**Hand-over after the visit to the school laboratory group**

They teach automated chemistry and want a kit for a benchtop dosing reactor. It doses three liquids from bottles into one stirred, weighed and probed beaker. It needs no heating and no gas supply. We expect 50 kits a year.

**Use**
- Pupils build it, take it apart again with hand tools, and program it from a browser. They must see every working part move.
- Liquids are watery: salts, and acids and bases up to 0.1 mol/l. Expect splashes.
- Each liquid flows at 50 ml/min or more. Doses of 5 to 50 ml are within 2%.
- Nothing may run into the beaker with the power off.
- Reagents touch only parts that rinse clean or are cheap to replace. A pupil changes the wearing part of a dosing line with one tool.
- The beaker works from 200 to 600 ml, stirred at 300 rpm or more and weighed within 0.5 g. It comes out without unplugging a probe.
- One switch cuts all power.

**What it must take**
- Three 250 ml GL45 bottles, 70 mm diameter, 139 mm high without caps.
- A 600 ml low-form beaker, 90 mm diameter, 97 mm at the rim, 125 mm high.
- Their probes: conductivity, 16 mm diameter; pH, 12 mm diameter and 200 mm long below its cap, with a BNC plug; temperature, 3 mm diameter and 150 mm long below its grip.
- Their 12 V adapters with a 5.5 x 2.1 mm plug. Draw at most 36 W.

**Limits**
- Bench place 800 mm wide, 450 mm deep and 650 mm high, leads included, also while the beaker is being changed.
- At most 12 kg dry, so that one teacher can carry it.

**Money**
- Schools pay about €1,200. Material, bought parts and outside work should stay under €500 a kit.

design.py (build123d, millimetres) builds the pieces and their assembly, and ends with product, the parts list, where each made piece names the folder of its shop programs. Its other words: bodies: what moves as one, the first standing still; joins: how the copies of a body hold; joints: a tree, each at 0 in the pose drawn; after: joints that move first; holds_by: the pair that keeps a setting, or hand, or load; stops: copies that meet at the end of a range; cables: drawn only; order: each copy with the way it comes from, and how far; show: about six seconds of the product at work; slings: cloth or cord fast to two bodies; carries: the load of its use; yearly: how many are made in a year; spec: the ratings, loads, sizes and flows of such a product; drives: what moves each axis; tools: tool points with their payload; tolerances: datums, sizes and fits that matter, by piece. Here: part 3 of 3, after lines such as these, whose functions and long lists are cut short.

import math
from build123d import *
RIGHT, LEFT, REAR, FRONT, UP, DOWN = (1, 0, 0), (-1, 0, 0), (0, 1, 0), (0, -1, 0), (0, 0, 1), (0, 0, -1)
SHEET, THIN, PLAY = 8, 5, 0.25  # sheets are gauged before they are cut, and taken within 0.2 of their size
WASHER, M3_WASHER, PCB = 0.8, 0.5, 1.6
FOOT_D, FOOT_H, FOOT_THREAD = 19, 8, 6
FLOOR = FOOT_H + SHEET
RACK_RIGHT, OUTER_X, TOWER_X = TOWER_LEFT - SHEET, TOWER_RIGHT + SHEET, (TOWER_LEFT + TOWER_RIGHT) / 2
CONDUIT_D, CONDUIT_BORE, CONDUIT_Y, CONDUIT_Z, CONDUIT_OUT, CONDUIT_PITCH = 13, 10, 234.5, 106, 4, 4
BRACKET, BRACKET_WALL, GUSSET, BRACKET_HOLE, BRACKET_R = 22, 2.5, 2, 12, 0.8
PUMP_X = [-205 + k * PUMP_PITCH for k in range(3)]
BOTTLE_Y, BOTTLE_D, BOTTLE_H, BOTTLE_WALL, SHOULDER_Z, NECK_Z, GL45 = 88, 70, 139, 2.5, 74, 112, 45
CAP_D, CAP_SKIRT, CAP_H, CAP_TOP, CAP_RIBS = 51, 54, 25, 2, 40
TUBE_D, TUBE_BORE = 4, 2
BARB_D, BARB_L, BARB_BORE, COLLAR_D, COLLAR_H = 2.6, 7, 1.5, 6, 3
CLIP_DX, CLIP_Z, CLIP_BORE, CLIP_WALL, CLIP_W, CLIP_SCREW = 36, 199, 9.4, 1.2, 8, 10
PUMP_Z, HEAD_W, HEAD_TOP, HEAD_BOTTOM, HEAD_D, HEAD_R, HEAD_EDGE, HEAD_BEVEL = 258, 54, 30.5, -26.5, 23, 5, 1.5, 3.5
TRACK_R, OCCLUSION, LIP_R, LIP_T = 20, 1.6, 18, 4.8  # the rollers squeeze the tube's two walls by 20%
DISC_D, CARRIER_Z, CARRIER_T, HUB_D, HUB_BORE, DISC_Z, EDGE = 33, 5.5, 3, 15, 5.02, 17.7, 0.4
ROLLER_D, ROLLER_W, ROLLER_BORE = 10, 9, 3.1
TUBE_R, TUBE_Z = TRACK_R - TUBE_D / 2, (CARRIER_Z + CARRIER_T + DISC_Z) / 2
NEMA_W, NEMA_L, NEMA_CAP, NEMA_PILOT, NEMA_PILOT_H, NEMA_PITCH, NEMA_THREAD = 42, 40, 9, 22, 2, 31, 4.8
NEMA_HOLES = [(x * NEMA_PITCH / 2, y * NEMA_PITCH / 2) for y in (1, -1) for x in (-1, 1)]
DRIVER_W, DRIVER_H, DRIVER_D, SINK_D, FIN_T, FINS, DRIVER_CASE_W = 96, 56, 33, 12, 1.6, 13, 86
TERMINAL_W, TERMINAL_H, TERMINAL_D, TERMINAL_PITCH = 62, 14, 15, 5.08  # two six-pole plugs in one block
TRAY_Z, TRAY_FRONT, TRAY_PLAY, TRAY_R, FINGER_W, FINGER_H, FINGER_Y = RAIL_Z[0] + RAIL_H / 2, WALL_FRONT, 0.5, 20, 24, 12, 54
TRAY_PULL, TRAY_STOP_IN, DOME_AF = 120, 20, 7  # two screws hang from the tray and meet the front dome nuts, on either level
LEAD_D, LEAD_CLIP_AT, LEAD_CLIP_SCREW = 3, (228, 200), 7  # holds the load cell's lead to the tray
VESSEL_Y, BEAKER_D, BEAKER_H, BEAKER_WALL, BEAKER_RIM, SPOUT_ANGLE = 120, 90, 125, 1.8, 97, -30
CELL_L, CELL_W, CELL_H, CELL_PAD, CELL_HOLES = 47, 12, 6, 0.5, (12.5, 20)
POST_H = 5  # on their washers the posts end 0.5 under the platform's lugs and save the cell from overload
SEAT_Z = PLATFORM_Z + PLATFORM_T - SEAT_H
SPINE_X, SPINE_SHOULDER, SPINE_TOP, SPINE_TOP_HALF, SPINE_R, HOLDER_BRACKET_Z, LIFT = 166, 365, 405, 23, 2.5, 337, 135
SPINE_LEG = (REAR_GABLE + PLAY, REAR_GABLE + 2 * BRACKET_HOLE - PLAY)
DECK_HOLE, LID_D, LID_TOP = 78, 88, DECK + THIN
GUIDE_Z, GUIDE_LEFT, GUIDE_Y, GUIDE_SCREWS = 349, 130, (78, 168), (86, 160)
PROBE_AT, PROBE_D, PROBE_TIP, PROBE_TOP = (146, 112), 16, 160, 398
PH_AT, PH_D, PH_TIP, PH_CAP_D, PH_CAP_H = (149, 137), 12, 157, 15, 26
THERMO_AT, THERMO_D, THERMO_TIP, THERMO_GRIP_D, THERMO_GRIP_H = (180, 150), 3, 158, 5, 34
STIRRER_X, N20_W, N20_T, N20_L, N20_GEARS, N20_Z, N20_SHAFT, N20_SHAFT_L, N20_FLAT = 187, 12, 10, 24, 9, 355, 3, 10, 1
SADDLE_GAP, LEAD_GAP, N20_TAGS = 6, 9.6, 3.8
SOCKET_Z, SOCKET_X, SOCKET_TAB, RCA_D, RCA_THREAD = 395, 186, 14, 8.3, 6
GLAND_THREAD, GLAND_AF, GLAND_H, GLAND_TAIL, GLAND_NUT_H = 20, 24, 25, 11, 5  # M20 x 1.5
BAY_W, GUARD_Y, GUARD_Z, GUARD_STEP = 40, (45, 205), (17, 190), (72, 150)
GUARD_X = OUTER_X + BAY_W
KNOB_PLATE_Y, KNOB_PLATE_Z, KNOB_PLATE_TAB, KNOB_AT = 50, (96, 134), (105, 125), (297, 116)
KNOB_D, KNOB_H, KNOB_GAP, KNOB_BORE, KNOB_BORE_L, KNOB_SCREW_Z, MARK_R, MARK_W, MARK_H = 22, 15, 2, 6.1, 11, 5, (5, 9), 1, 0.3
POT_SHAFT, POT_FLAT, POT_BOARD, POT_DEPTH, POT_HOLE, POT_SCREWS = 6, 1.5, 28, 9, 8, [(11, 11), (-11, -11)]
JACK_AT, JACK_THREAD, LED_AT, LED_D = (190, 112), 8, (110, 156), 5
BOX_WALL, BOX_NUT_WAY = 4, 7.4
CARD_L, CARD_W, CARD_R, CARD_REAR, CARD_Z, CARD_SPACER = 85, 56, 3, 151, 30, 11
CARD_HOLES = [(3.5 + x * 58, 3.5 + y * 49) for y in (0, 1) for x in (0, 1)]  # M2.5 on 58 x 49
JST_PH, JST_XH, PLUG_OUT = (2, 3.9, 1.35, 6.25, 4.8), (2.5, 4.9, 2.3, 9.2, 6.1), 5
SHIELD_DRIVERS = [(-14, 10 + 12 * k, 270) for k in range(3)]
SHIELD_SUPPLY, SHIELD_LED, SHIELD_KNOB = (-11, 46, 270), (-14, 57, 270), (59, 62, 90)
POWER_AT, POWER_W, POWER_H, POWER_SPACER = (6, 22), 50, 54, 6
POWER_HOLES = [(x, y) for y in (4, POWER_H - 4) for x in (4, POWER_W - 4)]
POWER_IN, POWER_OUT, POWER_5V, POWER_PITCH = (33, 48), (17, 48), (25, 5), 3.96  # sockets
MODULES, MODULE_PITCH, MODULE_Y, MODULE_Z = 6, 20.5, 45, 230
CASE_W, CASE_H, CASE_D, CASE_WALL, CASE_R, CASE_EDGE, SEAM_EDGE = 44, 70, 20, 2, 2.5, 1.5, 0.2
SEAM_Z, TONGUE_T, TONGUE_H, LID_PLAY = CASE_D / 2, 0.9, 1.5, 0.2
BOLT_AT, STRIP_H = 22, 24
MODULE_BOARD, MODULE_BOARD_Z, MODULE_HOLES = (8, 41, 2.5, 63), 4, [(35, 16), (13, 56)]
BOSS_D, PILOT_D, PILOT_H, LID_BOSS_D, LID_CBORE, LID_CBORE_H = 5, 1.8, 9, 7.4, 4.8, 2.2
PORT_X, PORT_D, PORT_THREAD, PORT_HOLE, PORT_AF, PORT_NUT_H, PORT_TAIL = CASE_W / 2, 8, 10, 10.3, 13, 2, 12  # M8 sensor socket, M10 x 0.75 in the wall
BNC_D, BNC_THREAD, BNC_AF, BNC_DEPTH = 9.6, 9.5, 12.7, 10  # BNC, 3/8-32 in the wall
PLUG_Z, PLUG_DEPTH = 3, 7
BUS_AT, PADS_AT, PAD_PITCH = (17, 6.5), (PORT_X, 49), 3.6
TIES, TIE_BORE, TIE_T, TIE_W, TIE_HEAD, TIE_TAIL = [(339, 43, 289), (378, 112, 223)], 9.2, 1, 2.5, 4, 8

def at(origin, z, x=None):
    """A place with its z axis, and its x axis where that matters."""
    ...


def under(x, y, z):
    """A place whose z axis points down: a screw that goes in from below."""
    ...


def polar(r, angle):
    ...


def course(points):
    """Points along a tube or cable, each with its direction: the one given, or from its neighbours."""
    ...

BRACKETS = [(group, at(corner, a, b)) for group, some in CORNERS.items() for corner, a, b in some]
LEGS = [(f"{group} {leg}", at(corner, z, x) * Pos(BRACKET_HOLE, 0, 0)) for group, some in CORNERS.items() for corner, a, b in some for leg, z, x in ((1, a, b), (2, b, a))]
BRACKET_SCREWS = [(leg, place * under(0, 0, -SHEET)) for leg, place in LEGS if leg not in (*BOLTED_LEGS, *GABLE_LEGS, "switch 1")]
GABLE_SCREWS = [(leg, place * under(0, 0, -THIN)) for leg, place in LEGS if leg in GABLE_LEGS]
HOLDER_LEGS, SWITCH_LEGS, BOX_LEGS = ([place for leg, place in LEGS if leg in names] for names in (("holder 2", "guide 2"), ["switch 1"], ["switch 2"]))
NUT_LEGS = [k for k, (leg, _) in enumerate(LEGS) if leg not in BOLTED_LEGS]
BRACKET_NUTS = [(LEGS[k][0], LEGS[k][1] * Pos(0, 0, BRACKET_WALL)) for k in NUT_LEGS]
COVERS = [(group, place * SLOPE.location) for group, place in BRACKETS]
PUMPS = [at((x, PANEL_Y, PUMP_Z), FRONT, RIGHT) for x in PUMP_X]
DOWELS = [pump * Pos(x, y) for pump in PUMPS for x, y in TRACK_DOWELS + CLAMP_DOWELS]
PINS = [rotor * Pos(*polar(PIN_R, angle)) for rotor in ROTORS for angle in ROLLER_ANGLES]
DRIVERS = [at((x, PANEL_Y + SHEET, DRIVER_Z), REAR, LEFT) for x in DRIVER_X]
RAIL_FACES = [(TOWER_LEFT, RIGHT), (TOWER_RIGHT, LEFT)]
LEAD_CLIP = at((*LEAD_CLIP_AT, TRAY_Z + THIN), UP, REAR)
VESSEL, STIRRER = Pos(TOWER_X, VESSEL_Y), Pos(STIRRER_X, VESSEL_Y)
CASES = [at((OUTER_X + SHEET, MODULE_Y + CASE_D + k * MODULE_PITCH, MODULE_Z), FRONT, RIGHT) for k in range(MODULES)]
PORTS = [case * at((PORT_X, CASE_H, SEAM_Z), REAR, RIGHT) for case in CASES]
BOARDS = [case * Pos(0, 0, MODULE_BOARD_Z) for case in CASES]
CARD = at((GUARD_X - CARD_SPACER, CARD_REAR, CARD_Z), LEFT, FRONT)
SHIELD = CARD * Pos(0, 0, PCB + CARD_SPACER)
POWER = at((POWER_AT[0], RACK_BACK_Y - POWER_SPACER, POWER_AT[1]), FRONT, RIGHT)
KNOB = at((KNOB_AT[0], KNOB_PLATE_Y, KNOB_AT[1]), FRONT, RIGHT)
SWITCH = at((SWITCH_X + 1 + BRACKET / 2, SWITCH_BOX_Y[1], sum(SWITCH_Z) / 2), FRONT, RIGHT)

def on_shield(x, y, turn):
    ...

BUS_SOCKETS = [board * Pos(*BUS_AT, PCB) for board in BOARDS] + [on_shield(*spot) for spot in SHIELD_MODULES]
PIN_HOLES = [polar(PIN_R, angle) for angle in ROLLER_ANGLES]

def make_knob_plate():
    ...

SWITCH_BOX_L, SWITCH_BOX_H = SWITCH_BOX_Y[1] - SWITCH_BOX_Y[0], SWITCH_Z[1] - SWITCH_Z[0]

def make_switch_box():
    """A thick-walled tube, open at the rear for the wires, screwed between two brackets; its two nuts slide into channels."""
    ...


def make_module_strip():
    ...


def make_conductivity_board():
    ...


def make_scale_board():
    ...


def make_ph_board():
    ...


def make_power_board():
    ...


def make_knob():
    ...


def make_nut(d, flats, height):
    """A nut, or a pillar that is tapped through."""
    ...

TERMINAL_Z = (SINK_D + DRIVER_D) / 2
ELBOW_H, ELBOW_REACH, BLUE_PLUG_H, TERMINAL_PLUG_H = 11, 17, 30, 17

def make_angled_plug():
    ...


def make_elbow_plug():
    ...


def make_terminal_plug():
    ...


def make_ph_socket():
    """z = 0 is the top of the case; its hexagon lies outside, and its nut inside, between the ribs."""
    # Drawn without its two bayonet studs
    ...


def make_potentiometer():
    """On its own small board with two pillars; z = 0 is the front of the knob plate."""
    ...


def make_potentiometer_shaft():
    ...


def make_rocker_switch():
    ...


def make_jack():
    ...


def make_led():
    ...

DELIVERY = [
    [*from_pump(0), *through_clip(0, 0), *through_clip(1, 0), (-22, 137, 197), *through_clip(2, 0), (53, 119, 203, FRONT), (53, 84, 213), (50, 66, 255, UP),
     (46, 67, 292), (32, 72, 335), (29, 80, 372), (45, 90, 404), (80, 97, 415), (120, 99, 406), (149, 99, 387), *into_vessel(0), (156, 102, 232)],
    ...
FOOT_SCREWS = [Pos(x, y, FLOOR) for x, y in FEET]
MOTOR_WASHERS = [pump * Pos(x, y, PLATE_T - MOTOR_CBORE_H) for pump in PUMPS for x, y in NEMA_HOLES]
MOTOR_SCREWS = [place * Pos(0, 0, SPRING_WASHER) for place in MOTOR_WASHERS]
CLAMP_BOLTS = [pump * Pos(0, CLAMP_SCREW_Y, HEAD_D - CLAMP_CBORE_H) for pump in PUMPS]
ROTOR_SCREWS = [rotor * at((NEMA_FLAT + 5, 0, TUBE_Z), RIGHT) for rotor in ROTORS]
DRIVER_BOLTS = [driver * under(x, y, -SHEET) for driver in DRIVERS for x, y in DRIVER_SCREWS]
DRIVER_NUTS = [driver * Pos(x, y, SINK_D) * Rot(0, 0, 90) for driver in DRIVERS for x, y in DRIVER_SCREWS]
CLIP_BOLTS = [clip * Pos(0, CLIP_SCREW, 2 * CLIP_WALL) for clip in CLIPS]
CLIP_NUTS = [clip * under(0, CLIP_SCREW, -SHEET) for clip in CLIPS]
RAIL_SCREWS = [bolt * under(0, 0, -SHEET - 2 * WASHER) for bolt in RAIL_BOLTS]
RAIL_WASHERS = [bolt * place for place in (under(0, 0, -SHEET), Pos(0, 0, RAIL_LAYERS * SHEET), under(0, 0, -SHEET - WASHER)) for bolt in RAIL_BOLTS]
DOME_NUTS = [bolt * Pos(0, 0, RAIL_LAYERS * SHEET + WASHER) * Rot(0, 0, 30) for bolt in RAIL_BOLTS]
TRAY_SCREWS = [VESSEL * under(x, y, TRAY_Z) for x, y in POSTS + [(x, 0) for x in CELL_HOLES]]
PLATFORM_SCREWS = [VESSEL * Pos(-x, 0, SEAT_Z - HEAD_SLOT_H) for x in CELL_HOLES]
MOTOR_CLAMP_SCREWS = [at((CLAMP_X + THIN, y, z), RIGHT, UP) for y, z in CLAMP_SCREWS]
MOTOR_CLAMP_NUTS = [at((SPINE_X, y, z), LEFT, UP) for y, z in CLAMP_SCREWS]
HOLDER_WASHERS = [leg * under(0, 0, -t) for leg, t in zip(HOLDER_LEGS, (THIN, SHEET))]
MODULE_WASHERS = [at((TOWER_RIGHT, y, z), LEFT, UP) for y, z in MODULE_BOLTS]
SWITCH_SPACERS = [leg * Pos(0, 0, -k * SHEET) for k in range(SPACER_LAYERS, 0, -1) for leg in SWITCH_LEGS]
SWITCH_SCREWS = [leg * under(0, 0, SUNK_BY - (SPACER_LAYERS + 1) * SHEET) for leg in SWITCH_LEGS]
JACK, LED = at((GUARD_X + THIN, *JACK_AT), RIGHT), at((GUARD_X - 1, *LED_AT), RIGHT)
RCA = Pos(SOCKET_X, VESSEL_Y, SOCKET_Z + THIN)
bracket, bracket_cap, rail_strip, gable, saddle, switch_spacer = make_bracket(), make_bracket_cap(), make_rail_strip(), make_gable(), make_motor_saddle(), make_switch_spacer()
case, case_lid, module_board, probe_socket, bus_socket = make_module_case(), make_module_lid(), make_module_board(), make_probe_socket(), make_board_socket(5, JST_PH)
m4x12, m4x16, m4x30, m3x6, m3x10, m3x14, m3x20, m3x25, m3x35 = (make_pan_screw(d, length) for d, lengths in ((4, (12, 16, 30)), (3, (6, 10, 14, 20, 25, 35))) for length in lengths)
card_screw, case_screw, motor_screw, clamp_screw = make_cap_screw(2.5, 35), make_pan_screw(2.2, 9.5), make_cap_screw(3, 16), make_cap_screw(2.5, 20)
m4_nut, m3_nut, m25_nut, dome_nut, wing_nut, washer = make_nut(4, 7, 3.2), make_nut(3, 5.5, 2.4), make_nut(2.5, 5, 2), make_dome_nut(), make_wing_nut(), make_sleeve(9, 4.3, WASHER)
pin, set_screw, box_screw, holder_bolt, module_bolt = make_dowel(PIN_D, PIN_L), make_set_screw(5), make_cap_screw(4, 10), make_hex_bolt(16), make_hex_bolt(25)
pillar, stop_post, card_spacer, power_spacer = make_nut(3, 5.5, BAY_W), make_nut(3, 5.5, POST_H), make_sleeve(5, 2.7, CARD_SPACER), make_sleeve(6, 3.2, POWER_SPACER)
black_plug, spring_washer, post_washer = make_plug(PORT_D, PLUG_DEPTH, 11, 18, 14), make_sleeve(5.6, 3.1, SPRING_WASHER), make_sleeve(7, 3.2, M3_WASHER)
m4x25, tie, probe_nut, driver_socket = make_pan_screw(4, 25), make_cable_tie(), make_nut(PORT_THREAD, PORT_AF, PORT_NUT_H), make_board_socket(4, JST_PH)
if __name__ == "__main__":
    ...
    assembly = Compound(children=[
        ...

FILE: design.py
        *[CARD * under(x, y, -CARD_SPACER - THIN) * card_screw for x, y in CARD_HOLES],  # Card screw
        *[SHIELD * Pos(x, y, PCB) * m25_nut for x, y in CARD_HOLES],  # Card nut
        JACK * make_jack(),  # Supply jack-1
        JACK * under(0, 0, -THIN) * make_nut(JACK_THREAD, 13, 4),  # Jack nut-1
        LED * make_led(),  # Status LED-1
        Plane.XZ.offset(-KNOB_PLATE_Y - THIN).location * make_knob_plate(),  # Knob plate-1
        KNOB * make_potentiometer(),  # Potentiometer-1
        KNOB * make_potentiometer_shaft(),  # Potentiometer shaft-1
        *[KNOB * Pos(x, y) * m3x10 for x, y in POT_SCREWS],  # Potentiometer screw
        KNOB * Pos(0, 0, KNOB_GAP) * make_knob(),  # Knob-1
        KNOB * at((POT_FLAT + 5, 0, KNOB_GAP + KNOB_SCREW_Z), RIGHT) * set_screw,  # Knob set screw-1
        *[place * switch_spacer for place in SWITCH_SPACERS],  # Switch spacer
        *[place * m4x25 for place in SWITCH_SCREWS],  # Switch screw
        SWITCH * make_switch_box(),  # Switch box-1
        *[leg * Pos(0, 0, BRACKET_WALL) * box_screw for leg in BOX_LEGS],  # Switch box screw
        *[leg * under(0, 0, -BOX_WALL) * Rot(0, 0, 90) * m4_nut for leg in BOX_LEGS],  # Switch box nut
        SWITCH * Pos(0, 0, SWITCH_BOX_L) * Rot(0, 0, 90) * make_rocker_switch(),  # Stop switch-1
        POWER * make_power_board(),  # Power board-1
        *[POWER * Pos(x, y, -POWER_SPACER) * power_spacer for x, y in POWER_HOLES],  # Power spacer
        *[POWER * under(x, y, -POWER_SPACER - SHEET) * m3x20 for x, y in POWER_HOLES],  # Power screw
        *[POWER * Pos(x, y, PCB) * m3_nut for x, y in POWER_HOLES],  # Power nut

        Plane.YZ.offset(OUTER_X).location * make_module_strip(),  # Module strip-1
        *[place * case for place in CASES],  # Module case
        *[place * case_lid for place in CASES],  # Module lid
        BOARDS[0] * make_conductivity_board(),  # Conductivity board-1
        *[BOARDS[k] * module_board for k in (1, 2, 4)],  # Module board
        BOARDS[3] * make_scale_board(),  # Scale board-1
        BOARDS[5] * make_ph_board(),  # pH board-1
        *[place * probe_socket for place in PORTS[:5]],  # Probe socket
        *[place * probe_nut for place in PORTS[:5]],  # Probe socket nut
        PORTS[5] * make_ph_socket(),  # pH socket-1
        PORTS[5] * under(0, 0, -CASE_WALL) * make_nut(BNC_THREAD, BNC_AF, PORT_NUT_H),  # pH socket nut-1
        *[place * bus_socket for place in BUS_SOCKETS],  # Bus socket
        *[place * under(x, y, LID_CBORE_H) * case_screw for place in CASES for x, y in MODULE_HOLES],  # Case screw
        *[place * at((CASE_WALL, BOLT_AT, SEAM_Z), RIGHT, UP) * module_bolt for place in CASES],  # Module bolt
        *[place * washer for place in MODULE_WASHERS],  # Module washer
        *[place * Pos(0, 0, WASHER) * wing_nut for place in MODULE_WASHERS],  # Module wing nut
        PORTS[0] * Pos(0, 0, PLUG_Z) * make_angled_plug(),  # Conductivity plug-1
        PORTS[1] * Pos(0, 0, PLUG_Z) * make_terminal_plug(),  # Temperature plug-1
        *[place * Pos(0, 0, PLUG_Z) * black_plug for place in PORTS[3:5]],  # Lead plug
        PORTS[5] * Pos(0, 0, PLUG_Z) * make_elbow_plug(),  # pH plug-1
        *[Pos(*spot) * tie for spot in TIES],  # Cable tie
    ])

# ---------------------------------------------------------------- Product

CLEAR = {"material": "acrylic", "finish": "clear"}
PANELS = ["Base", "Top plate", "Cheek", "Tower left", "Tower right", "Tower back", "Pump panel", "Rack back", "Bottle shelf", "Rail strip", "Tray", "Platform", "Gable", "Spine",
          "Vessel lid", "Probe guide", "Motor spacer", "Motor saddle", "Motor clamp", "Socket plate", "Guard", "Bay floor", "Knob plate", "Switch spacer", "Module strip"]
MADE = {
    **{name: CLEAR for name in PANELS},
    "Pump base": {"material": "acetal (POM)", "finish": "black plastic"},
    "Pump track": {"material": "acetal (POM)", "finish": "black plastic"},
    "Tube clamp": {"material": "acetal (POM)", "finish": "black plastic"},
    "Roller carrier": {"material": "aluminium 6061-T6", "finish": "aluminium"},
    "Rotor disc": {"material": "polycarbonate", "finish": "clear"},
    "Roller": {"material": "acetal (POM)", "finish": "white plastic"},
    "Coupling": {"material": "brass C360", "finish": "brass"},
    "Stirrer shaft": {"material": "PP", "finish": "#d4d4d4 plastic"},
    "Impeller": {"material": "PA12", "finish": "#dcdcdc plastic"},
    "Switch box": {"material": "PA12", "finish": "black plastic"},
    "Module case": {"material": "PA12", "finish": "#c8101a plastic"},
    "Module lid": {"material": "PA12", "finish": "#c8101a plastic"},
    **{f"{name} board": {"material": "FR4", "finish": "green"} for name in ("Module", "Conductivity", "Scale", "pH", "Expansion", "Power")},
}
STANDARD = {
    "ISO7045 M4x12": ["Foot screw", "Gable screw"], "ISO7045 M4x16": ["Bracket screw", "Holder screw"], "ISO7045 M4x30": ["Rail screw"], "ISO7045 M4x25": ["Switch screw"],
    "ISO7045 M3x6": ["Platform screw"], "ISO7045 M3x10": ["Tray screw", "Probe screw", "Potentiometer screw", "Lead clip screw"], "ISO7045 M3x14": ["Clip screw", "Pillar screw", "Tray stop screw"],
    "ISO7045 M3x20": ["Power screw"], "ISO7045 M3x25": ["Driver screw"], "ISO7045 M3x35": ["Motor clamp screw"], "ISO4762 M2.5x35": ["Card screw"],
    "ISO4762 M3x16": ["Motor screw"], "ISO4762 M2.5x20": ["Clamp screw"], "ISO4762 M4x10": ["Switch box screw"],
    "ISO4017 M4x16": ["Holder bolt"], "ISO4017 M4x25": ["Module bolt"], "TAPPING 2.2x9.5": ["Case screw"], "ISO2338 3x16": ["Roller pin", "Pump dowel"],
    "ISO4026 M3x5": ["Rotor set screw", "Coupling set screw", "Knob set screw"],  # set screws go in with low-strength thread lock
    "ISO4032 M4": ["Bracket nut", "Holder nut", "Switch box nut"], "ISO4032 M2.5": ["Card nut"],
    "ISO4032 M3": ["Clip nut", "Driver nut", "Tray stop nut", "Lead clip nut", "Motor clamp nut", "Power nut"],
    "ISO4035 M6": ["Socket nut"], "ISO4035 M8x1": ["Jack nut"], "DIN1587 M4": ["Dome nut"], "DIN315 M4": ["Holder wing nut", "Module wing nut"],
    "ISO7089 M4": ["Rail washer", "Holder washer", "Module washer"], "ISO7089 M3": ["Post washer"], "SWITCH rocker": ["Stop switch"], "JACK 5.5x2.1": ["Supply jack"], "LED 5": ["Status LED"],
}


def thread(d, pitch, z0, z1, points=((0, 0),), male=False):
    return [{"male": male, "d": d, "pitch": pitch, "from": [x, y, z0], "to": [x, y, z1]} for x, y in points]


def unit(bought, material, finish, grams, **more):
    return {"bought": bought, "material": material, "finish": finish, "grams": grams, **more}


STEPPER = "NEMA 17 stepper motor 17HS4401, 1.5 A, 0.4 N m"
DRIVER = "TB6600 stepper driver 9 to 42 V 4 A"
GEAR_MOTOR = "N20 gear motor 6 V 0.4 A, 30:1, 500 rpm, with suppression capacitor"
COMPUTER = "single-board computer 85 x 56 with Wi-Fi, 5 V 1.5 A"
POT = "potentiometer module 10k linear, 6 mm shaft, with its own friction"
CORNER = "furniture corner bracket 22 x 22 x 22 with M4 nut pockets and snap-in cap"
HOSE = unit("silicone tube 2 x 4", "silicone", "#e2e2e2 plastic", 0, tube=TUBE_D)
BOUGHT = {
    "Foot": unit("rubber foot 19 x 8 with M4 insert", "rubber", "black rubber", 3, threads=thread(4, 0.7, FOOT_H, FOOT_H - FOOT_THREAD)),
    "Bracket": unit(CORNER, "ABS", "black plastic", 3.3),
    "Bracket cap": unit(CORNER, "ABS", "black plastic", 0.5),
    "Conduit": unit("corrugated conduit NW10", "PP", "#4a4a4a plastic", 7, flexible=True),
    "Pump motor": unit(STEPPER, "steel", "#262626 paint", 215, threads=thread(3, 0.5, 0, -NEMA_THREAD, NEMA_HOLES)),
    "Pump motor rotor": unit(STEPPER, "steel", "steel", 65),
    "Motor washer": unit("spring washer DIN 7980 M3", "spring steel", "zinc steel", 0.1),
    "Leg washer": unit("large washer ISO 7093 M4", "steel", "zinc steel", 0.8),
    "Stepper driver": unit(DRIVER, "aluminium", "#161313 paint", 180),
    "Driver terminals": unit(DRIVER, "PA6", "#2f7a45 plastic", 20),
    "Bottle": unit("laboratory bottle 250 ml GL45", "glass", "clear", 190, threads=thread(GL45, 4, BOTTLE_H, NECK_Z + 5, male=True)),
    "Bottle cap": unit("GL45 cap with tube port and vent", "PP", "#1420c8 plastic", 14, threads=thread(GL45, 4, 0, CAP_H - CAP_TOP)),
    **{name: {**HOSE, "grams": grams} for name, grams in (("Pump tube", 2), ("Suction tube", 2), ("Left delivery tube", 11), ("Middle delivery tube", 10), ("Right delivery tube", 8))},
    "Tube joiner": unit("barbed joiner for 2 mm bore", "PP", "white plastic", 0.2),
    "Tube clip": unit("nylon P-clip 9.5", "PA6", "#ececec plastic", 0.6),
    "Lead clip": unit("nylon P-clip 3", "PA6", "#ececec plastic", 0.3),
    "Cable tie": unit("nylon cable tie 2.5 x 100", "PA6", "black plastic", 0.2),
    "Load cell": unit("beam load cell 2 kg, 47 x 12 x 6, 1 mV/V", "aluminium", "aluminium", 9, threads=thread(3, 0.5, 0, CELL_H, [(s * x, 0) for x in CELL_HOLES for s in (-1, 1)])),
    "Overload post": unit("hexagon pillar M3 x 5", "brass", "brass", 0.8, threads=thread(3, 0.5, 0, POST_H)),
    "Beaker": unit("low-form beaker 600 ml", "glass", "clear", 170),
    "Conductivity probe": unit("conductivity probe 16 mm, 10 mS/cm", "epoxy", "#33261f plastic", 55),
    "pH electrode": unit("pH electrode 12 x 200", "glass", "clear", 34),
    "Temperature probe": unit("temperature probe NTC 10k, sheath 3 x 150", "stainless steel 316", "stainless steel", 8),
    "Stirrer socket": unit("RCA panel socket M6", "brass", "nickel", 4, threads=thread(RCA_THREAD, 1, 0, -9, male=True)),
    "Stirrer plug": unit("RCA plug", "PVC", "#f5b400 plastic", 5),
    "Stirrer motor": unit(GEAR_MOTOR, "steel", "steel", 9),
    "Stirrer motor shaft": unit(GEAR_MOTOR, "steel", "steel", 1),
    "Impeller pin": unit("coiled spring pin 2 x 10, ISO 8751", "stainless steel 316", "stainless steel", 0.2),
    "Coupling pin": unit("coiled spring pin 2 x 14, ISO 8751", "stainless steel 316", "stainless steel", 0.3),
    "Shaft gland": unit("nylon gland M20 x 1.5", "PA6", "#b4b4b0 plastic", 9, threads=thread(GLAND_THREAD, 1.5, 0, -GLAND_TAIL, male=True)),
    "Gland nut": unit("nylon lock nut M20 x 1.5", "PA6", "#b4b4b0 plastic", 2, threads=thread(GLAND_THREAD, 1.5, 0, GLAND_NUT_H)),
    "Guard pillar": unit("hexagon pillar M3 x 40", "brass", "brass", 7, threads=thread(3, 0.5, 0, BAY_W)),
    "Computer": unit(COMPUTER, "FR4", "#1d7a45 plastic", 38),
    "Computer port": unit(COMPUTER, "steel", "steel", 5),
    "Header socket": unit("socket strip connector 2 x 20, 2.54 pitch", "PA6", "black plastic", 3),
    "Card spacer": unit("nylon spacer 2.7 x 5 x 11", "PA6", "white plastic", 0.2),
    "Power spacer": unit("nylon spacer 3.2 x 6 x 6", "PA6", "white plastic", 0.2),
    "Potentiometer": unit(POT, "FR4", "#3a3a3a plastic", 11, threads=thread(3, 0.5, -THIN, 1 - THIN - POT_DEPTH, POT_SCREWS)),
    "Potentiometer shaft": unit(POT, "aluminium", "aluminium", 2),
    "Knob": unit("aluminium knob 22 x 15 for a 6 mm shaft, tapped M3", "aluminium", "aluminium", 14,
                 threads=[{"male": False, "d": 3, "pitch": 0.5, "from": [KNOB_D / 2, 0, KNOB_SCREW_Z], "to": [KNOB_BORE / 2, 0, KNOB_SCREW_Z]}]),
    "Probe socket": unit("four-pole M8 panel socket, M10 x 0.75 neck", "brass", "nickel", 6, threads=thread(PORT_THREAD, 0.75, PLUG_Z, -CASE_WALL, male=True)),
    "Probe socket nut": unit("panel nut M10 x 0.75", "brass", "nickel", 1.2, threads=thread(PORT_THREAD, 0.75, 0, PORT_NUT_H)),
    "pH socket": unit("BNC panel socket with PTFE insulator, 3/8-32", "brass", "nickel", 7, threads=thread(BNC_THREAD, 0.8, 0, -6, male=True)),
    "pH socket nut": unit("panel nut 3/8-32", "brass", "nickel", 1.2, threads=thread(BNC_THREAD, 0.8, 0, PORT_NUT_H)),
    "Bus socket": unit("JST PH five-pole side-entry connector with its plug", "PA6", "black plastic", 0.6),
    "Driver socket": unit("JST PH four-pole side-entry connector with its plug", "PA6", "white plastic", 0.5),
    "Knob socket": unit("JST PH three-pole side-entry connector with its plug", "PA6", "white plastic", 0.4),
    "LED socket": unit("JST PH two-pole side-entry connector with its plug", "PA6", "white plastic", 0.3),
    "Supply socket": unit("JST XH two-pole side-entry connector with its plug, 3 A", "PA6", "white plastic", 0.6),
    "Conductivity plug": unit("four-pole M8 plug, angled", "PVC", "black plastic", 4),
    "Temperature plug": unit("four-pole M8 plug with screw terminals", "PA6", "#1272d8 plastic", 4),
    "Lead plug": unit("four-pole M8 plug, straight", "PVC", "black plastic", 5),
    "pH plug": unit("BNC plug with elbow", "PVC", "#1a8ad8 plastic", 8),
}


def copies(name, count, start=0):
    return [f"{name}-{start + k + 1}" for k in range(count)]


def put(names, way, travel=40):
    return {"put": [names] if isinstance(names, str) else names, "from": [round(v, 4) + 0 for v in way], "travel": travel}


def along(name, places, tags=None, travel=40):
    """Steps that bring copies in along their own z axes; with tags, those of these groups, one by one."""
    if tags:
        return [put(f"{name}-{k + 1}", place.z_axis.direction, travel) for k, (tag, place) in enumerate(places) if tag in tags]
    ways = {}
    for k, place in enumerate(places):
        ways.setdefault(tuple(round(v, 4) + 0 for v in place.z_axis.direction), []).append(f"{name}-{k + 1}")
    return [put(names, way, travel) for way, names in ways.items()]


def tagged(name, places, *tags):
    return [f"{name}-{k + 1}" for k, (tag, _) in enumerate(places) if tag in tags]


def group(name, steps, way, travel):
    return [{"group": name, "steps": steps}, put("@" + name, way, travel)]


def screw_legs(*legs):
    return along("Bracket screw", BRACKET_SCREWS, legs, 20) + along("Gable screw", GABLE_SCREWS, legs, 14)


def nuts_in(k):
    """The nuts of one bracket drop into their pockets."""
    return [put(f"Bracket nut-{NUT_LEGS.index(leg) + 1}", LEGS[leg][1].z_axis.direction, 18) for leg in (2 * k, 2 * k + 1) if leg in NUT_LEGS]


def cap_on(k):
    return put(f"Bracket cap-{k + 1}", COVERS[k][1].z_axis.direction, 5)


def bracket_numbers(*groups):
    return [k for k, (tag, _) in enumerate(BRACKETS) if tag in groups]

def fit_brackets(*groups, bolt=()):
    """Brackets are loaded with their nuts and capped on the bench, then go onto their first panel and are screwed to it from outside."""
    loaded = [group(f"corner {k + 1}", [{"put": [f"Bracket-{k + 1}"]}, *nuts_in(k), *bolt, cap_on(k)], BRACKETS[k][1].z_axis.direction, 25) for k in bracket_numbers(*groups)]
    return [step for steps in loaded for step in steps] + screw_legs(*[f"{tag} 1" for tag in groups])


def threaded(*names):
    return [{"put": [name], "in_place": "threaded"} for name in names]


def rotor_steps(k):
    pins, rollers = copies("Roller pin", 3, 3 * k), copies("Roller", 3, 3 * k)
    steps = [{"put": [f"Roller carrier-{k + 1}"]}, put(pins, FRONT), put(rollers, FRONT), put(f"Rotor disc-{k + 1}", FRONT)]
    return group(f"rotor {k + 1}", steps, FRONT, 30)


MODULE_BOARDS = ["Conductivity board-1", "Module board-1", "Module board-2", "Scale board-1", "Module board-3", "pH board-1"]
SHIELD_SOCKETS = [*copies("Bus socket", MODULES, MODULES), *copies("Driver socket", 3), "Supply socket-1", "Knob socket-1", "LED socket-1"]
(GUIDE,) = bracket_numbers("guide")


def module_steps(k):
    n = k + 1
    board = [{"put": [MODULE_BOARDS[k]]}, put(f"Bus socket-{n}", FRONT)]
    if MODULE_BOARDS[k] == "pH board-1":
        socket, nut = group("pH port", [{"put": ["pH socket-1"]}, put("pH socket nut-1", DOWN)], REAR, 30), []
    else:
        socket, nut = [put(f"Probe socket-{n}", REAR)], [put(f"Probe socket nut-{n}", UP)]
    steps = [{"put": [f"Module case-{n}"]}, put(f"Module bolt-{n}", REAR), *socket, *group(f"module board {n}", board, REAR, 30), put(f"Module lid-{n}", REAR),
             put(copies("Case screw", 2, 2 * k), REAR), *nut]
    return group(f"module {n}", steps, RIGHT, 60)


PUMP_PANEL_STEPS = [
    {"put": ["Pump panel-1"]},
    *[step for k in range(3) for step in group(f"pump base {k + 1}", [{"put": [f"Pump base-{k + 1}"]}, put(copies("Pump dowel", 4, 4 * k), FRONT)], FRONT, 40)],
    *[put([f"Pump motor-{n}", f"Pump motor rotor-{n}"], REAR) for n in (1, 2, 3)], *along("Motor washer", MOTOR_WASHERS), *along("Motor screw", MOTOR_SCREWS),
    *[step for k in range(3) for step in rotor_steps(k)], *along("Rotor set screw", ROTOR_SCREWS, travel=15),
    *threaded(*copies("Pump tube", 3)), put(copies("Pump track", 3), FRONT), put(copies("Tube clamp", 3), FRONT), *along("Clamp screw", CLAMP_BOLTS),
    put(copies("Tube joiner", 6), DOWN, 12),
    *[put([f"Stepper driver-{n}", f"Driver terminals-{n}"], REAR, 60) for n in (1, 2, 3)], *along("Driver nut", DRIVER_NUTS), *along("Driver screw", DRIVER_BOLTS),
    put(copies("Tube clip", 3), FRONT), *along("Clip screw", CLIP_BOLTS), *along("Clip nut", CLIP_NUTS, travel=6), *fit_brackets("panel"), put("Bottle shelf-1", FRONT),
]
SWITCH_STEPS = [
    {"put": ["Switch box-1"]}, put("Stop switch-1", FRONT), *[put(name, way) for name, way in zip(tagged("Bracket", BRACKETS, "switch"), (DOWN, UP))],
    put(copies("Switch box nut", 2), REAR), *along("Switch box screw", BOX_LEGS), *[step for k in bracket_numbers("switch") for step in (*nuts_in(k), cap_on(k))],
]
WALL_STEPS = [
    {"put": ["Tower back-1"]}, *fit_brackets("tower back"), put("Tower left-1", LEFT), put("Tower right-1", RIGHT), *screw_legs("tower back 2"), *fit_brackets("base"),
    put(copies("Switch spacer", 2), RIGHT), put(copies("Switch spacer", 2, 2), RIGHT), *group("switch", SWITCH_STEPS, RIGHT, 40), *along("Switch screw", SWITCH_SCREWS),
    *[put(copies("Rail strip", 3, 3 * k), RAIL_FACES[k % 2][1]) for k in range(4)],
    *along("Rail washer", RAIL_WASHERS[:24], travel=10), put(copies("Rail washer", 6, 24), LEFT, 10), put(copies("Rail washer", 6, 30), RIGHT, 10),
    *along("Rail screw", RAIL_SCREWS), *along("Dome nut", DOME_NUTS),
    *group("pump panel", PUMP_PANEL_STEPS, LEFT, 40), put("Cheek-1", LEFT), *screw_legs("panel 2"), *fit_brackets("cheek"),
]
TOP_STEPS = [
    {"put": ["Top plate-1"]}, *fit_brackets("top back", "gable"), put(copies("Gable", 2), UP, 80), *screw_legs("gable 2"),
    put(f"Bracket-{GUIDE + 1}", REAR, 25), *nuts_in(GUIDE), *screw_legs("guide 1"),
]
RACK_BACK_STEPS = [
    {"put": ["Rack back-1"]}, put(copies("Power screw", 4), REAR), put(copies("Power spacer", 4), FRONT), put("Power board-1", FRONT), put(copies("Power nut", 4), FRONT),
]
KNOB_STEPS = [
    {"put": ["Knob plate-1"]}, put(["Potentiometer-1", "Potentiometer shaft-1"], REAR), put(copies("Potentiometer screw", 2), FRONT), put("Knob-1", FRONT), put("Knob set screw-1", RIGHT),
]
GUARD_STEPS = [
    {"put": ["Guard-1"]}, put(copies("Card screw", 4), RIGHT), put(copies("Card spacer", 4), LEFT), put(["Computer-1", "Computer port-1"], LEFT), put(copies("Card spacer", 4, 4), LEFT),
    *group("expansion", [{"put": ["Expansion board-1"]}, put("Header socket-1", RIGHT), put(SHIELD_SOCKETS, LEFT)], LEFT, 40),
    put(copies("Card nut", 4), LEFT), put("Supply jack-1", RIGHT), put("Jack nut-1", LEFT), put("Status LED-1", LEFT),
]
TRAY_STEPS = [
    {"put": ["Tray-1"]}, put(["Load cell-1", "Lead clip-1", *copies("Post washer", 4)], UP), put(copies("Overload post", 4), UP), *along("Tray screw", TRAY_SCREWS),
    put("Lead clip screw-1", UP), put("Lead clip nut-1", DOWN),
    put("Platform-1", UP), *along("Platform screw", PLATFORM_SCREWS), put("Beaker-1", UP),
]
LID_STEPS = [{"put": ["Vessel lid-1"]}, put("Shaft gland-1", UP), put("Gland nut-1", DOWN)]
SOCKET_STEPS = [{"put": ["Socket plate-1"]}, put("Stirrer socket-1", UP), put("Socket nut-1", DOWN)]
MOTOR_STEPS = [{"put": ["Stirrer motor-1", "Stirrer motor shaft-1"]}, put("Coupling-1", DOWN), put("Coupling set screw-1", RIGHT)]
IMPELLER_STEPS = [{"put": ["Stirrer shaft-1"]}, put("Impeller-1", DOWN), put("Impeller pin-1", RIGHT)]
HOLDER_STEPS = [
    {"put": ["Spine-1"]}, *fit_brackets("holder", bolt=[put("Holder bolt-1", REAR, 22)]),
    put(copies("Holder nut", 2), RIGHT), *group("lid", LID_STEPS, DOWN, 40), put(copies("Holder screw", 2), DOWN),
    put("Probe guide-1", LEFT), put(copies("Holder nut", 2, 2), UP, 15), put(copies("Holder screw", 2, 2), RIGHT),
    put("Motor spacer-1", RIGHT), put(copies("Motor saddle", 2), RIGHT), *group("stirrer motor", MOTOR_STEPS, RIGHT, 40), put(copies("Motor saddle", 2, 2), RIGHT),
    *group("socket", SOCKET_STEPS, RIGHT, 40), put("Motor clamp-1", RIGHT),
    *along("Motor clamp screw", MOTOR_CLAMP_SCREWS), *along("Motor clamp nut", MOTOR_CLAMP_NUTS),
    *group("impeller", IMPELLER_STEPS, DOWN, 60), put("Coupling pin-1", RIGHT),
    put(["Conductivity probe-1", "pH electrode-1", "Temperature probe-1"], UP, 250), put("Probe screw-1", LEFT), put("Stirrer plug-1", UP),
]
DELIVERY_TUBES = ["Left delivery tube-1", "Middle delivery tube-1", "Right delivery tube-1"]
ORDER = [
    {"put": ["Base-1"]}, put(copies("Foot", 6), DOWN), *along("Foot screw", FOOT_SCREWS),
    *group("walls", WALL_STEPS, UP, 40), *screw_legs("base 2", "cheek 2"), put("Conduit-1", RIGHT, 240),
    *fit_brackets("side back", "top"), *group("top", TOP_STEPS, UP, 60), *screw_legs("top 2"),
    {"group": "rack back", "steps": RACK_BACK_STEPS}, {"put": ["@rack back"], "path": [[0, 12, 0], [0, 0, 5], [0, 60, 0]]},
    *screw_legs("top back 2", "side back 2"),
    put(copies("Guard pillar", 4), RIGHT), put(copies("Pillar screw", 4), LEFT), put("Bay floor-1", RIGHT), *group("knob", KNOB_STEPS, RIGHT, 60),
    *group("guard", GUARD_STEPS, RIGHT, 60), put(copies("Pillar screw", 4, 4), RIGHT),
    put("Module strip-1", RIGHT), *[step for k in range(MODULES) for step in module_steps(k)], *along("Module washer", MODULE_WASHERS), *along("Module wing nut", MODULE_WASHERS),
    put(["Conductivity plug-1", "Temperature plug-1", "Lead plug-1", "Lead plug-2", "pH plug-1"], UP),
    *group("tray", TRAY_STEPS, FRONT, 200), *[{"put": [f"Tray stop screw-{n}"], "path": [[0, 0, 20], [aside, 0, 0], [0, 80, 0]]} for n, aside in ((1, 15), (2, -15))],
    {"put": copies("Tray stop nut", 2), "path": [[0, 0, -20], [0, -220, 0]]},
    *group("holder", HOLDER_STEPS, UP, 300), put("Holder bolt-2", LEFT, 40), cap_on(GUIDE), put("Holder washer-1", FRONT), put("Leg washer-1", RIGHT), *along("Holder wing nut", HOLDER_WASHERS),
    {"put": copies("Bottle", 3), "path": [[0, 0, 60], [0, -150, 0]]}, put(copies("Bottle cap", 3), UP, 30), *threaded(*copies("Suction tube", 3), *DELIVERY_TUBES),
    *[{"put": [name], "in_place": "tied"} for name in copies("Cable tie", len(TIES))],
]


def point(place, x=0, y=0, z=0):
    return tuple(round(v, 2) for v in (place * Pos(x, y, z)).position)


def cable(d, colour, *runs):
    """Each run is a body and the points that move with it."""
    bodies = [body for body, points in runs for _ in points]
    way = course([p for _, points in runs for p in points])
    return {"d": d, "finish": f"{colour} rubber", "through": [[body, [round(v, 2) for v in p], [round(v, 3) for v in u]] for body, (p, u) in zip(bodies, way)]}


def conduit_run(seat, way):
    """One of six seats in the conduit's bore, from end to end."""
    dy, dz = polar(3.2, 90 + 60 * seat)
    return [(x, CONDUIT_Y + dy, CONDUIT_Z + dz, way) for x in (RACK_RIGHT - CONDUIT_OUT - 2, OUTER_X + CONDUIT_OUT + 2)[::way[0]]]


def in_tie(k, seat, way):
    """One of six seats in a tie."""
    (x, y, z), (dx, dy) = TIES[k], polar((TIE_BORE - LEAD_D) / 2, 60 * seat)
    return x + dx, y + dy, z, way


def terminal(k, pole, way):
    return (*point(DRIVERS[k], (5.5 - pole) * TERMINAL_PITCH, DRIVER_H / 2 + TERMINAL_H, TERMINAL_Z), way)


def plug_end(socket, way, series=JST_PH, pin=0):
    """Where a lead leaves the plug in a board's socket."""
    pitch, _, _, before, height = series
    return (*point(socket, pin * pitch / 2, -before - PLUG_OUT, height / 2), way)


def power_socket(spot, way, pin=0):
    return (*point(POWER, spot[0] + pin * POWER_PITCH / 2, spot[1], PCB), way)


def port(k, x, height, way):
    return (*point(PORTS[k], x, 0, PLUG_Z + height), way)


def module_lead(k):
    start, end = plug_end(BUS_SOCKETS[k], DOWN), plug_end(BUS_SOCKETS[MODULES + k], DOWN)
    x, y, z, _ = start
    lane = (OUTER_X + (13, 7, 10, 5, 12, 7)[k], (76, 92, 104, 120, 134, 148)[k])
    bend = [(x - 5, y + 11, z - 11, (-1, 2, -1))] if k == 0 else []
    return [start, *bend, (*lane, 194, DOWN), (*lane, 152, DOWN), end]


def socket_wire(k, pole, poles):
    """Inside a module, from the probe's socket to its pad on the board."""
    seat = pole - (poles - 1) / 2
    return [(*point(PORTS[k], 1.4 * seat, 0, -PORT_TAIL), DOWN), (*point(BOARDS[k], PADS_AT[0] + PAD_PITCH * seat, PADS_AT[1], PCB), REAR)]


def step_lead(k):
    sx, _, sz, _ = start = plug_end(on_shield(*SHIELD_DRIVERS[k]), REAR)
    x, y, _, _ = end = terminal(k, 2, DOWN)
    lane = 206 + 6 * (2 - k)
    return [start, (sx + 6 - 2 * k, 202, sz + 10), (304 - 4 * k, 224, 88 + 2 * k), *conduit_run(2 + k, LEFT),
            (34, lane + 8, 112 - 4 * k), (x + 24, lane, 130), (x, lane - 8, 205, UP), (x, y + 13, 228, FRONT), end]


def motor_lead(k, core):
    x, y, z = point(PUMPS[k], NEMA_W / 2 + 5, 3 * core - 4.5, NEMA_CAP / 2 - SHEET - NEMA_L)
    return [(x, y, z, RIGHT), (x + 5 + 1.5 * core, y - 2, PUMP_Z - 13, DOWN), terminal(k, 6 + core, DOWN)]


def supply_loop(k, pole):
    """From one driver's supply terminal to the next on its left."""
    (x0, y, z, _), (x1, *_) = terminal(k, pole, UP), terminal(k - 1, pole, DOWN)
    rise = z + 6 + 3 * (pole - 10)
    return [(x0, y + 3, z, UP), (x0 - 3, y + 13, rise + 3, REAR), (x0 - 18, y + 24, rise - 4, LEFT), (x1 + 18, y + 24, rise - 4, LEFT), (x1 + 3, y + 10, rise + 3, FRONT), (x1, y, z, DOWN)]


SWITCH_TAGS = [(*point(SWITCH, 0, dz, SWITCH_BOX_L - 17.1), way) for dz, way in ((2.5, FRONT), (-2.5, REAR))]
SWITCH_MID = point(SWITCH)
# The load cell's thin lead is spliced, under adhesive shrink sleeve, to a cable that the clip grips: no pull reaches the splice
SPLICE, *IN_LEAD_CLIP = [(*point(LEAD_CLIP, x, 0, CLIP_WALL + LEAD_D / 2), REAR) for x in (-2 * CLIP_W, -CLIP_W / 2 - 1, CLIP_W / 2 + 1)]


def led_lead(pin):
    x, y, z = point(LED, z=-4)
    return [(x, y, z + pin, LEFT), (298, 126, z + pin, REAR), (297, 180 + pin, 140 + pin), (294, 192 + pin, 102, DOWN), plug_end(on_shield(*SHIELD_LED), FRONT, pin=pin)]


# Supply rails
#   12 V, 5 A: external adapter, supply jack, stop switch (6 A, cuts all drives), power board (5 A fuse), three TB6600 drivers in a loop (0.6 A each).
#   5 V, 3 A: converter on the power board, expansion board; from there the computer (1.5 A), the drivers' inputs and the modules (stirrer 0.4 A).
#   3.3 V, a few mA: a regulator on the expansion board for the analogue converter and the potentiometer, and one in each module.
# Pump motors 1 to 3: TB6600 at 1.5 A, four-core lead; step, direction and enable come from the expansion board through the conduit. No encoders, no brakes.
#   Each motor has its own enable, and is without current unless the computer pulls that line low for a dose; a resting roller keeps the tube shut.
# Stirrer motor: the switched output of module 5, by the yellow plug. Potentiometer and status LED: their sockets on the expansion board.
# Conductivity probe: module 1, alternating current through capacitors. Temperature probe: module 2. Module 3 is spare. Load cell: module 4, 24-bit ratiometric converter.
# pH electrode: module 6, differential electrometer input. Each module has a five-core lead to the expansion board.
# The 12 V, motor, LED and socket wires are drawn core by core. Every other lead is one cable with all its cores, and the plugs on the power board are left out
CABLES = [
    cable(2.2, "red", ("frame", [(*point(JACK, z=-13), LEFT), (300, 182, 124), (304, 168, 158), (304, 130, 172), (SWITCH_MID[0] + 2, 84, SWITCH_MID[2] + 3, FRONT), SWITCH_TAGS[0]])),
    cable(2.2, "red", ("frame", [SWITCH_TAGS[1], (SWITCH_MID[0] - 4, 80, SWITCH_MID[2] - 4, REAR), (309, 140, 163), (308, 196, 140), (305, 218, 118), *conduit_run(0, LEFT), (38, 222, 102), (37, 208, 84, DOWN),
                                 power_socket(POWER_IN, REAR, -1)])),
    cable(2.2, "black", ("frame", [(GUARD_X - 7, JACK_AT[0] + 2.5, JACK_AT[1], LEFT), (303, 202, 112, REAR), (300, 222, 111), *conduit_run(5, LEFT), (41, 226, 100), (41, 209, 82, DOWN),
                                   power_socket(POWER_IN, REAR, 1)])),
    *[cable(2.2, colour, ("frame", [power_socket(POWER_OUT, FRONT, pin), (23 + 2 * pin, 210, 88, UP), (25 + 2 * pin, 204, 205, UP), (24 + 2.5 * pin, 187, 230, FRONT), terminal(2, pole, DOWN)]))
      for colour, pin, pole in (("red", 1, 11), ("black", -1, 10))],
    *[cable(1.8, colour, ("frame", supply_loop(k, pole))) for k in (2, 1) for pole, colour in ((10, "black"), (11, "red"))],
    cable(3, "black", ("frame", [power_socket(POWER_5V, FRONT), (26, 206, 44, UP), (24, 212, 84), *conduit_run(1, RIGHT), (306, 216, 100), (294, 196, 80),
                                 plug_end(on_shield(*SHIELD_SUPPLY), FRONT, JST_XH)])),
    *[cable(2.4, "grey", ("frame", step_lead(k))) for k in range(3)],
    *[cable(1.3, colour, ("frame", motor_lead(k, core))) for k in range(3) for core, colour in enumerate(("black", "#1c6a38", "#b01818", "#1c3c94"))],
    *[cable(2.6, colour, ("frame", module_lead(k))) for k, colour in enumerate(("#d8380c", "#1c56b4", "#1c8a48", "#d8a410", "#c01818", "#d86a10"))],
    *[cable(0.9, colour, ("frame", socket_wire(k, pole, poles))) for k, poles in enumerate((2, 4, 4, 4, 4, 2)) for pole, colour in zip(range(poles), ("white", "black", "#1c6a38", "red"))],
    cable(1.8, "#b02018", ("frame", [(*point(KNOB, 8, -10, -THIN - POT_DEPTH - PCB), REAR), (309, 74, 98, DOWN), (312, 60, 80), (311, 58, 46), (300, 58, 38, LEFT), (287, 58, 52, UP),
                                     (288, 62, 82), plug_end(on_shield(*SHIELD_KNOB), REAR)])),
    *[cable(1.2, colour, ("frame", led_lead(pin))) for colour, pin in (("white", 1), ("black", -1))],
    cable(3.2, "black", ("holder", [(*PROBE_AT, PROBE_TOP, UP), (146, 123, 409, REAR), (147, 180, 386)]),
          ("frame", [(154, 228, 350), (176, 254, 310), (215, 264, 276), (290, 262, 262), (345, 200, 250), (352, 89, 262), (351, 66, 210), (345, 51, 197), (337, 41, 207), in_tie(0, 1, UP), (350, 62, 319),
                     (342, 55, 332), (333, 40, 320), in_tie(0, 5, DOWN), (337, 35, 255), (324, 28, 249), (315, 31, 259), in_tie(0, 3, UP), (332, 50, 305), port(0, 9, ELBOW_H - 3.5, LEFT)])),
    cable(1.8, "#5a2a4a", ("holder", [(*THERMO_AT, LID_TOP + THERMO_GRIP_H, UP), (184, 153, 376), (190, 176, 390, REAR)]),
          ("frame", [(188, 214, 366), (187, 226, 326), (187, 238, 318, REAR), (188, 246, 334, UP), (190, 222, 372), (198, 176, 384), (224, 128, 384), (247, 120, 379), (264, 105, 362), (288, 90, 346), (303, 80, 335),
                     port(1, 0, TERMINAL_PLUG_H, DOWN)])),
    *[cable(1.2, colour, ("holder", [(STIRRER_X, VESSEL_Y + s * N20_TAGS, N20_Z + N20_L, UP), (*point(RCA, 0, dy, z), UP)])) for colour, s, dy, z in (("red", -1, 0, -14), ("black", 1, 2.6, -9))],
    cable(3, "black", ("holder", [(*point(RCA, z=4 + 35), UP), (183, 131, 450, REAR), (175, 150, 434), (176, 164, 412)]),
          ("frame", [(179, 212, 378), (180, 240, 346), (204, 260, 310), (240, 266, 284), (300, 260, 272), (366, 169, 262), in_tie(1, 3, DOWN), (389, 105, 176), (401, 94, 191), in_tie(1, 0, UP),
                     (379, 121, 263), (370, 100, 269), in_tie(1, 5, DOWN), (390, 98, 185), (378, 84, 173), (367, 82, 194), in_tie(1, 4, UP),
                     (354, 100, 289), (349, 110, 325), (341, 119, 358), (324, 129, 372), port(4, 0, 32, DOWN)])),
    cable(3, "black", ("holder", [(*PH_AT, GUIDE_Z + SHEET + PH_CAP_H, UP), (147, 148, 394, REAR), (141, 181, 385)]),
          ("frame", [(146, 226, 340), (162, 256, 310), (210, 270, 258), (278, 258, 248), (300, 225, 287), (304, 218, 311), (319, 205, 323), (343, 185, 322), (361, 165, 306), (376, 150, 276),
                     (384, 142, 250), in_tie(1, 1, DOWN), (403, 144, 182), (397, 137, 159), (384, 121, 173), in_tie(1, 2, UP), (359, 116, 243), (348, 121, 261),
                     (358, 122, 290), (388, 130, 315), (401, 140, 346), (380, 150, 360), (341, 157, 349), port(5, ELBOW_REACH, BLUE_PLUG_H, DOWN)])),
    cable(1.8, "white", ("tray", [(*point(VESSEL, CELL_L / 2, 0, TRAY_Z + THIN + CELL_H / 2), RIGHT), (212, VESSEL_Y + 4, TRAY_Z + THIN + 2), (LEAD_CLIP_AT[0], 146, TRAY_Z + THIN + 2, REAR), SPLICE])),
    cable(LEAD_D, "black", ("tray", [SPLICE, *IN_LEAD_CLIP]),
          ("frame", [(230, 250, 146), (213, 262, 186), (202, 271, 176), (221, 266, 150), (232, 268, 128), (252, 268, 101), (300, 266, 44), (340, 250, 27), (355, 225, 73), (365, 190, 130),
                     (358, 152, 221), (354, 134, 305), (339, 121, 347), (322, 117, 356), port(3, 0, 32, DOWN)])),
]

DOSE, ROLLING = 1080, (TRACK_R - OCCLUSION) / (ROLLER_D / 2)  # degrees of a rotor; turns of a roller for each of the rotor

product = {
    "name": "Benchtop dosing reactor, liquid handling robot with three peristaltic pumps",
    "yearly": 50,
    "pieces": {
        **{name: {"folder": name.lower().replace(" ", "_"), **spec} for name, spec in MADE.items()},
        **{name: {"bought": size} for size, names in STANDARD.items() for name in names},
        **BOUGHT,
    },
    "bodies": {
        "frame": ["Base-1"],
        **{f"rotor {k + 1}": [f"{name}-{k + 1}" for name in ("Pump motor rotor", "Roller carrier", "Rotor disc", "Rotor set screw")] + copies("Roller pin", 3, 3 * k) for k in range(3)},
        **{f"roller {n}": [f"Roller-{n}"] for n in range(1, 10)},
        "holder": [f"{name}-1" for name in ("Spine", "Vessel lid", "Probe guide", "Conductivity probe", "Probe screw", "pH electrode", "Temperature probe", "Motor spacer", "Motor clamp",
                                            "Socket plate", "Stirrer socket", "Socket nut", "Stirrer plug", "Stirrer motor", "Shaft gland", "Gland nut")]
        + [copy for name in ("Holder screw", "Holder nut", "Motor saddle", "Motor clamp screw", "Motor clamp nut") for copy in copies(name, 4)]
        + ["Holder bolt-1", "Holder washer-1", "Holder wing nut-1", *tagged("Bracket", BRACKETS, "holder"), *tagged("Bracket cap", COVERS, "holder")]
        + tagged("Bracket screw", BRACKET_SCREWS, "holder 1") + tagged("Bracket nut", BRACKET_NUTS, "holder 1"),
        "stirrer": ["Stirrer motor shaft-1", "Coupling-1", "Coupling set screw-1", "Coupling pin-1", "Stirrer shaft-1", "Impeller-1", "Impeller pin-1"],
        "tray": ["Tray-1", "Load cell-1", "Platform-1", "Beaker-1", *copies("Overload post", 4), *copies("Post washer", 4), *copies("Tray screw", 6), *copies("Platform screw", 2),
                 *copies("Tray stop screw", 2), *copies("Tray stop nut", 2), "Lead clip-1", "Lead clip screw-1", "Lead clip nut-1"],
        "knob": ["Potentiometer shaft-1", "Knob-1", "Knob set screw-1"],
    },
    "joins": [
        *[[f"Roller pin-{k + 1}", f"{disc}-{k // 3 + 1}", how] for k in range(9) for disc, how in (("Roller carrier", "press"), ("Rotor disc", "glue"))],
        *[[f"Pump dowel-{k + 1}", f"Pump base-{k // 4 + 1}", "press"] for k in range(len(DOWELS))],
        *[[f"Bracket cap-{k + 1}", f"Bracket-{k + 1}", "snap"] for k in range(len(BRACKETS))],
        # The silicone tubes are pushed over the joiners' barbs, and pull off again by hand
        *[[f"Tube joiner-{k + 1}", f"Pump tube-{k // 2 + 1}", "press"] for k in range(6)],
        *[[f"Tube joiner-{2 * k + 1}", f"Suction tube-{k + 1}", "press"] for k in range(3)],
        *[[f"Tube joiner-{2 * k + 2}", tube, "press"] for k, tube in enumerate(DELIVERY_TUBES)],
        *[[f"Bottle-{n}", "Base-1", "rests"] for n in (1, 2, 3)],
        ["Beaker-1", "Platform-1", "rests"], ["pH electrode-1", "Probe guide-1", "rests"], ["Temperature probe-1", "Vessel lid-1", "rests"],
        ["Computer port-1", "Computer-1", "solder"], ["Header socket-1", "Expansion board-1", "solder"],
        ["Impeller pin-1", "Stirrer shaft-1", "press"], ["Coupling pin-1", "Stirrer shaft-1", "press"], ["Coupling pin-1", "Coupling-1", "press"], ["Stop switch-1", "Switch box-1", "snap"],
        ["Conduit-1", "Tower left-1", "press"], ["Conduit-1", "Tower right-1", "press"],  # the soft conduit is pushed through by hand
        ["Status LED-1", "Guard-1", "glue"],  # a bead of neutral silicone, which peels off
        *[[f"Bus socket-{k + 1}", board, "solder"] for k, board in enumerate(MODULE_BOARDS)], *[[socket, "Expansion board-1", "solder"] for socket in SHIELD_SOCKETS],
        # The plugs hold by their own contact springs, and are pulled by hand
        ["Stirrer plug-1", "Stirrer socket-1", "press"], ["pH plug-1", "pH socket-1", "press"],
        *[[plug, f"Probe socket-{n}", "press"] for plug, n in (("Conductivity plug-1", 1), ("Temperature plug-1", 2), ("Lead plug-1", 4), ("Lead plug-2", 5))],
    ],
    "joints": [
        *[{"name": f"pump {k + 1}", "type": "hinge", "on": "frame", "moves": f"rotor {k + 1}", "at": point(pump, z=TUBE_Z), "axis": FRONT} for k, pump in enumerate(PUMPS)],
        *[{"name": f"roller {k + 1}", "type": "hinge", "on": f"rotor {k // 3 + 1}", "moves": f"roller {k + 1}", "at": point(place, z=TUBE_Z), "axis": FRONT} for k, place in enumerate(PINS)],
        # The rear wing nut clamps the spine's leg at any height. Both wing nuts are slackened first and have no joints of their own
        {"name": "holder", "type": "slide", "on": "frame", "moves": "holder", "at": [SPINE_X + SHEET / 2, sum(SPINE_LEG) / 2, HOLDER_BRACKET_Z], "axis": UP, "range": [0, LIFT],
         "holds_by": ["Leg washer-1", "Spine-1"]},
        {"name": "stirrer", "type": "hinge", "on": "holder", "moves": "stirrer", "at": point(STIRRER, z=N20_Z), "axis": UP},
        {"name": "tray", "type": "slide", "on": "frame", "moves": "tray", "at": point(VESSEL, z=TRAY_Z), "axis": FRONT, "range": [0, TRAY_PULL], "after": {"holder": LIFT}},
        {"name": "knob", "type": "hinge", "on": "frame", "moves": "knob", "at": point(KNOB), "axis": FRONT, "range": [-150, 150], "holds_by": ["Potentiometer-1", "Potentiometer shaft-1"]},
    ],
    "stops": [{"joint": "holder", "at": 0, "between": ["Vessel lid-1", "Top plate-1"]}, {"joint": "holder", "at": LIFT, "between": ["Spine-1", "Holder bolt-2"]},
              {"joint": "tray", "at": 0, "between": ["Tray-1", "Tower back-1"]}, {"joint": "tray", "at": TRAY_PULL, "between": ["Tray stop screw-1", "Dome nut-1"]}],
    "slings": [[tube, "frame", "holder"] for tube in DELIVERY_TUBES],  # silicone tubes with slack, which bend as the holder is lifted
    "drives": [
        *[{"joint": f"pump {n}", "by": [f"Pump motor-{n}", f"Pump motor rotor-{n}"], "rated": 0.2, "peak": 0.4, "speed": 1200, "brake": False} for n in (1, 2, 3)],
        {"joint": "stirrer", "by": ["Stirrer motor-1", "Stirrer motor shaft-1"], "rated": 0.006, "peak": 0.024, "speed": 2400, "brake": False},  # the 6 V motor on the 5 V rail
    ],
    "tools": [{"on": "Platform-1", "at": point(VESSEL, z=SEAT_Z), "payload_kg": 0.6}],
    "carries": [{"on": ["Platform-1"], "newtons": 8}],
    "tolerances": {name: {"general": "ISO 2768-mK", "datums": [[0, -HUB_D / 2, 0], [DISC_D / 2, 0, 1.5]],
                          "features": [{"at": [round(x, 3), round(y, 3), 1.5], "size": "H7", "position": 0.02} for x, y in PIN_HOLES]} for name in ("Roller carrier", "Rotor disc")},
    "cables": CABLES,
    "order": ORDER,
    "show": [
        {"move": {"knob": -90}, "seconds": 0.5}, {"light": True, "seconds": 0.2},
        *[{"move": {f"pump {k + 1}": DOSE, **{f"roller {3 * k + n}": -round(DOSE * ROLLING) for n in (1, 2, 3)}, "stirrer": 900 * (k + 1)}, "seconds": 1.1, "steady": True} for k in range(3)],
        {"move": {"knob": 100, "stirrer": 3600}, "seconds": 0.7},
        {"move": {"holder": LIFT}, "seconds": 1}, {"move": {"tray": TRAY_PULL}, "seconds": 0.9},
    ],
    "spec": {
        "grams": 9000,
        "volts": 12, "watts": 36,
        "loads": [*[{"joint": f"pump {n}", "newton_metres": 0.2} for n in (1, 2, 3)], {"joint": "stirrer", "newton_metres": 0.024}],
        "flows": [{"of": "water", "bar": 0.5, "in": [x, BOTTLE_Y, FLOOR + 9], "out": [v + dv for v, dv in zip(tube[-1], (0, 0, 2))], "bore": BARB_BORE} for x, tube in zip(PUMP_X, DELIVERY)],
    },
}
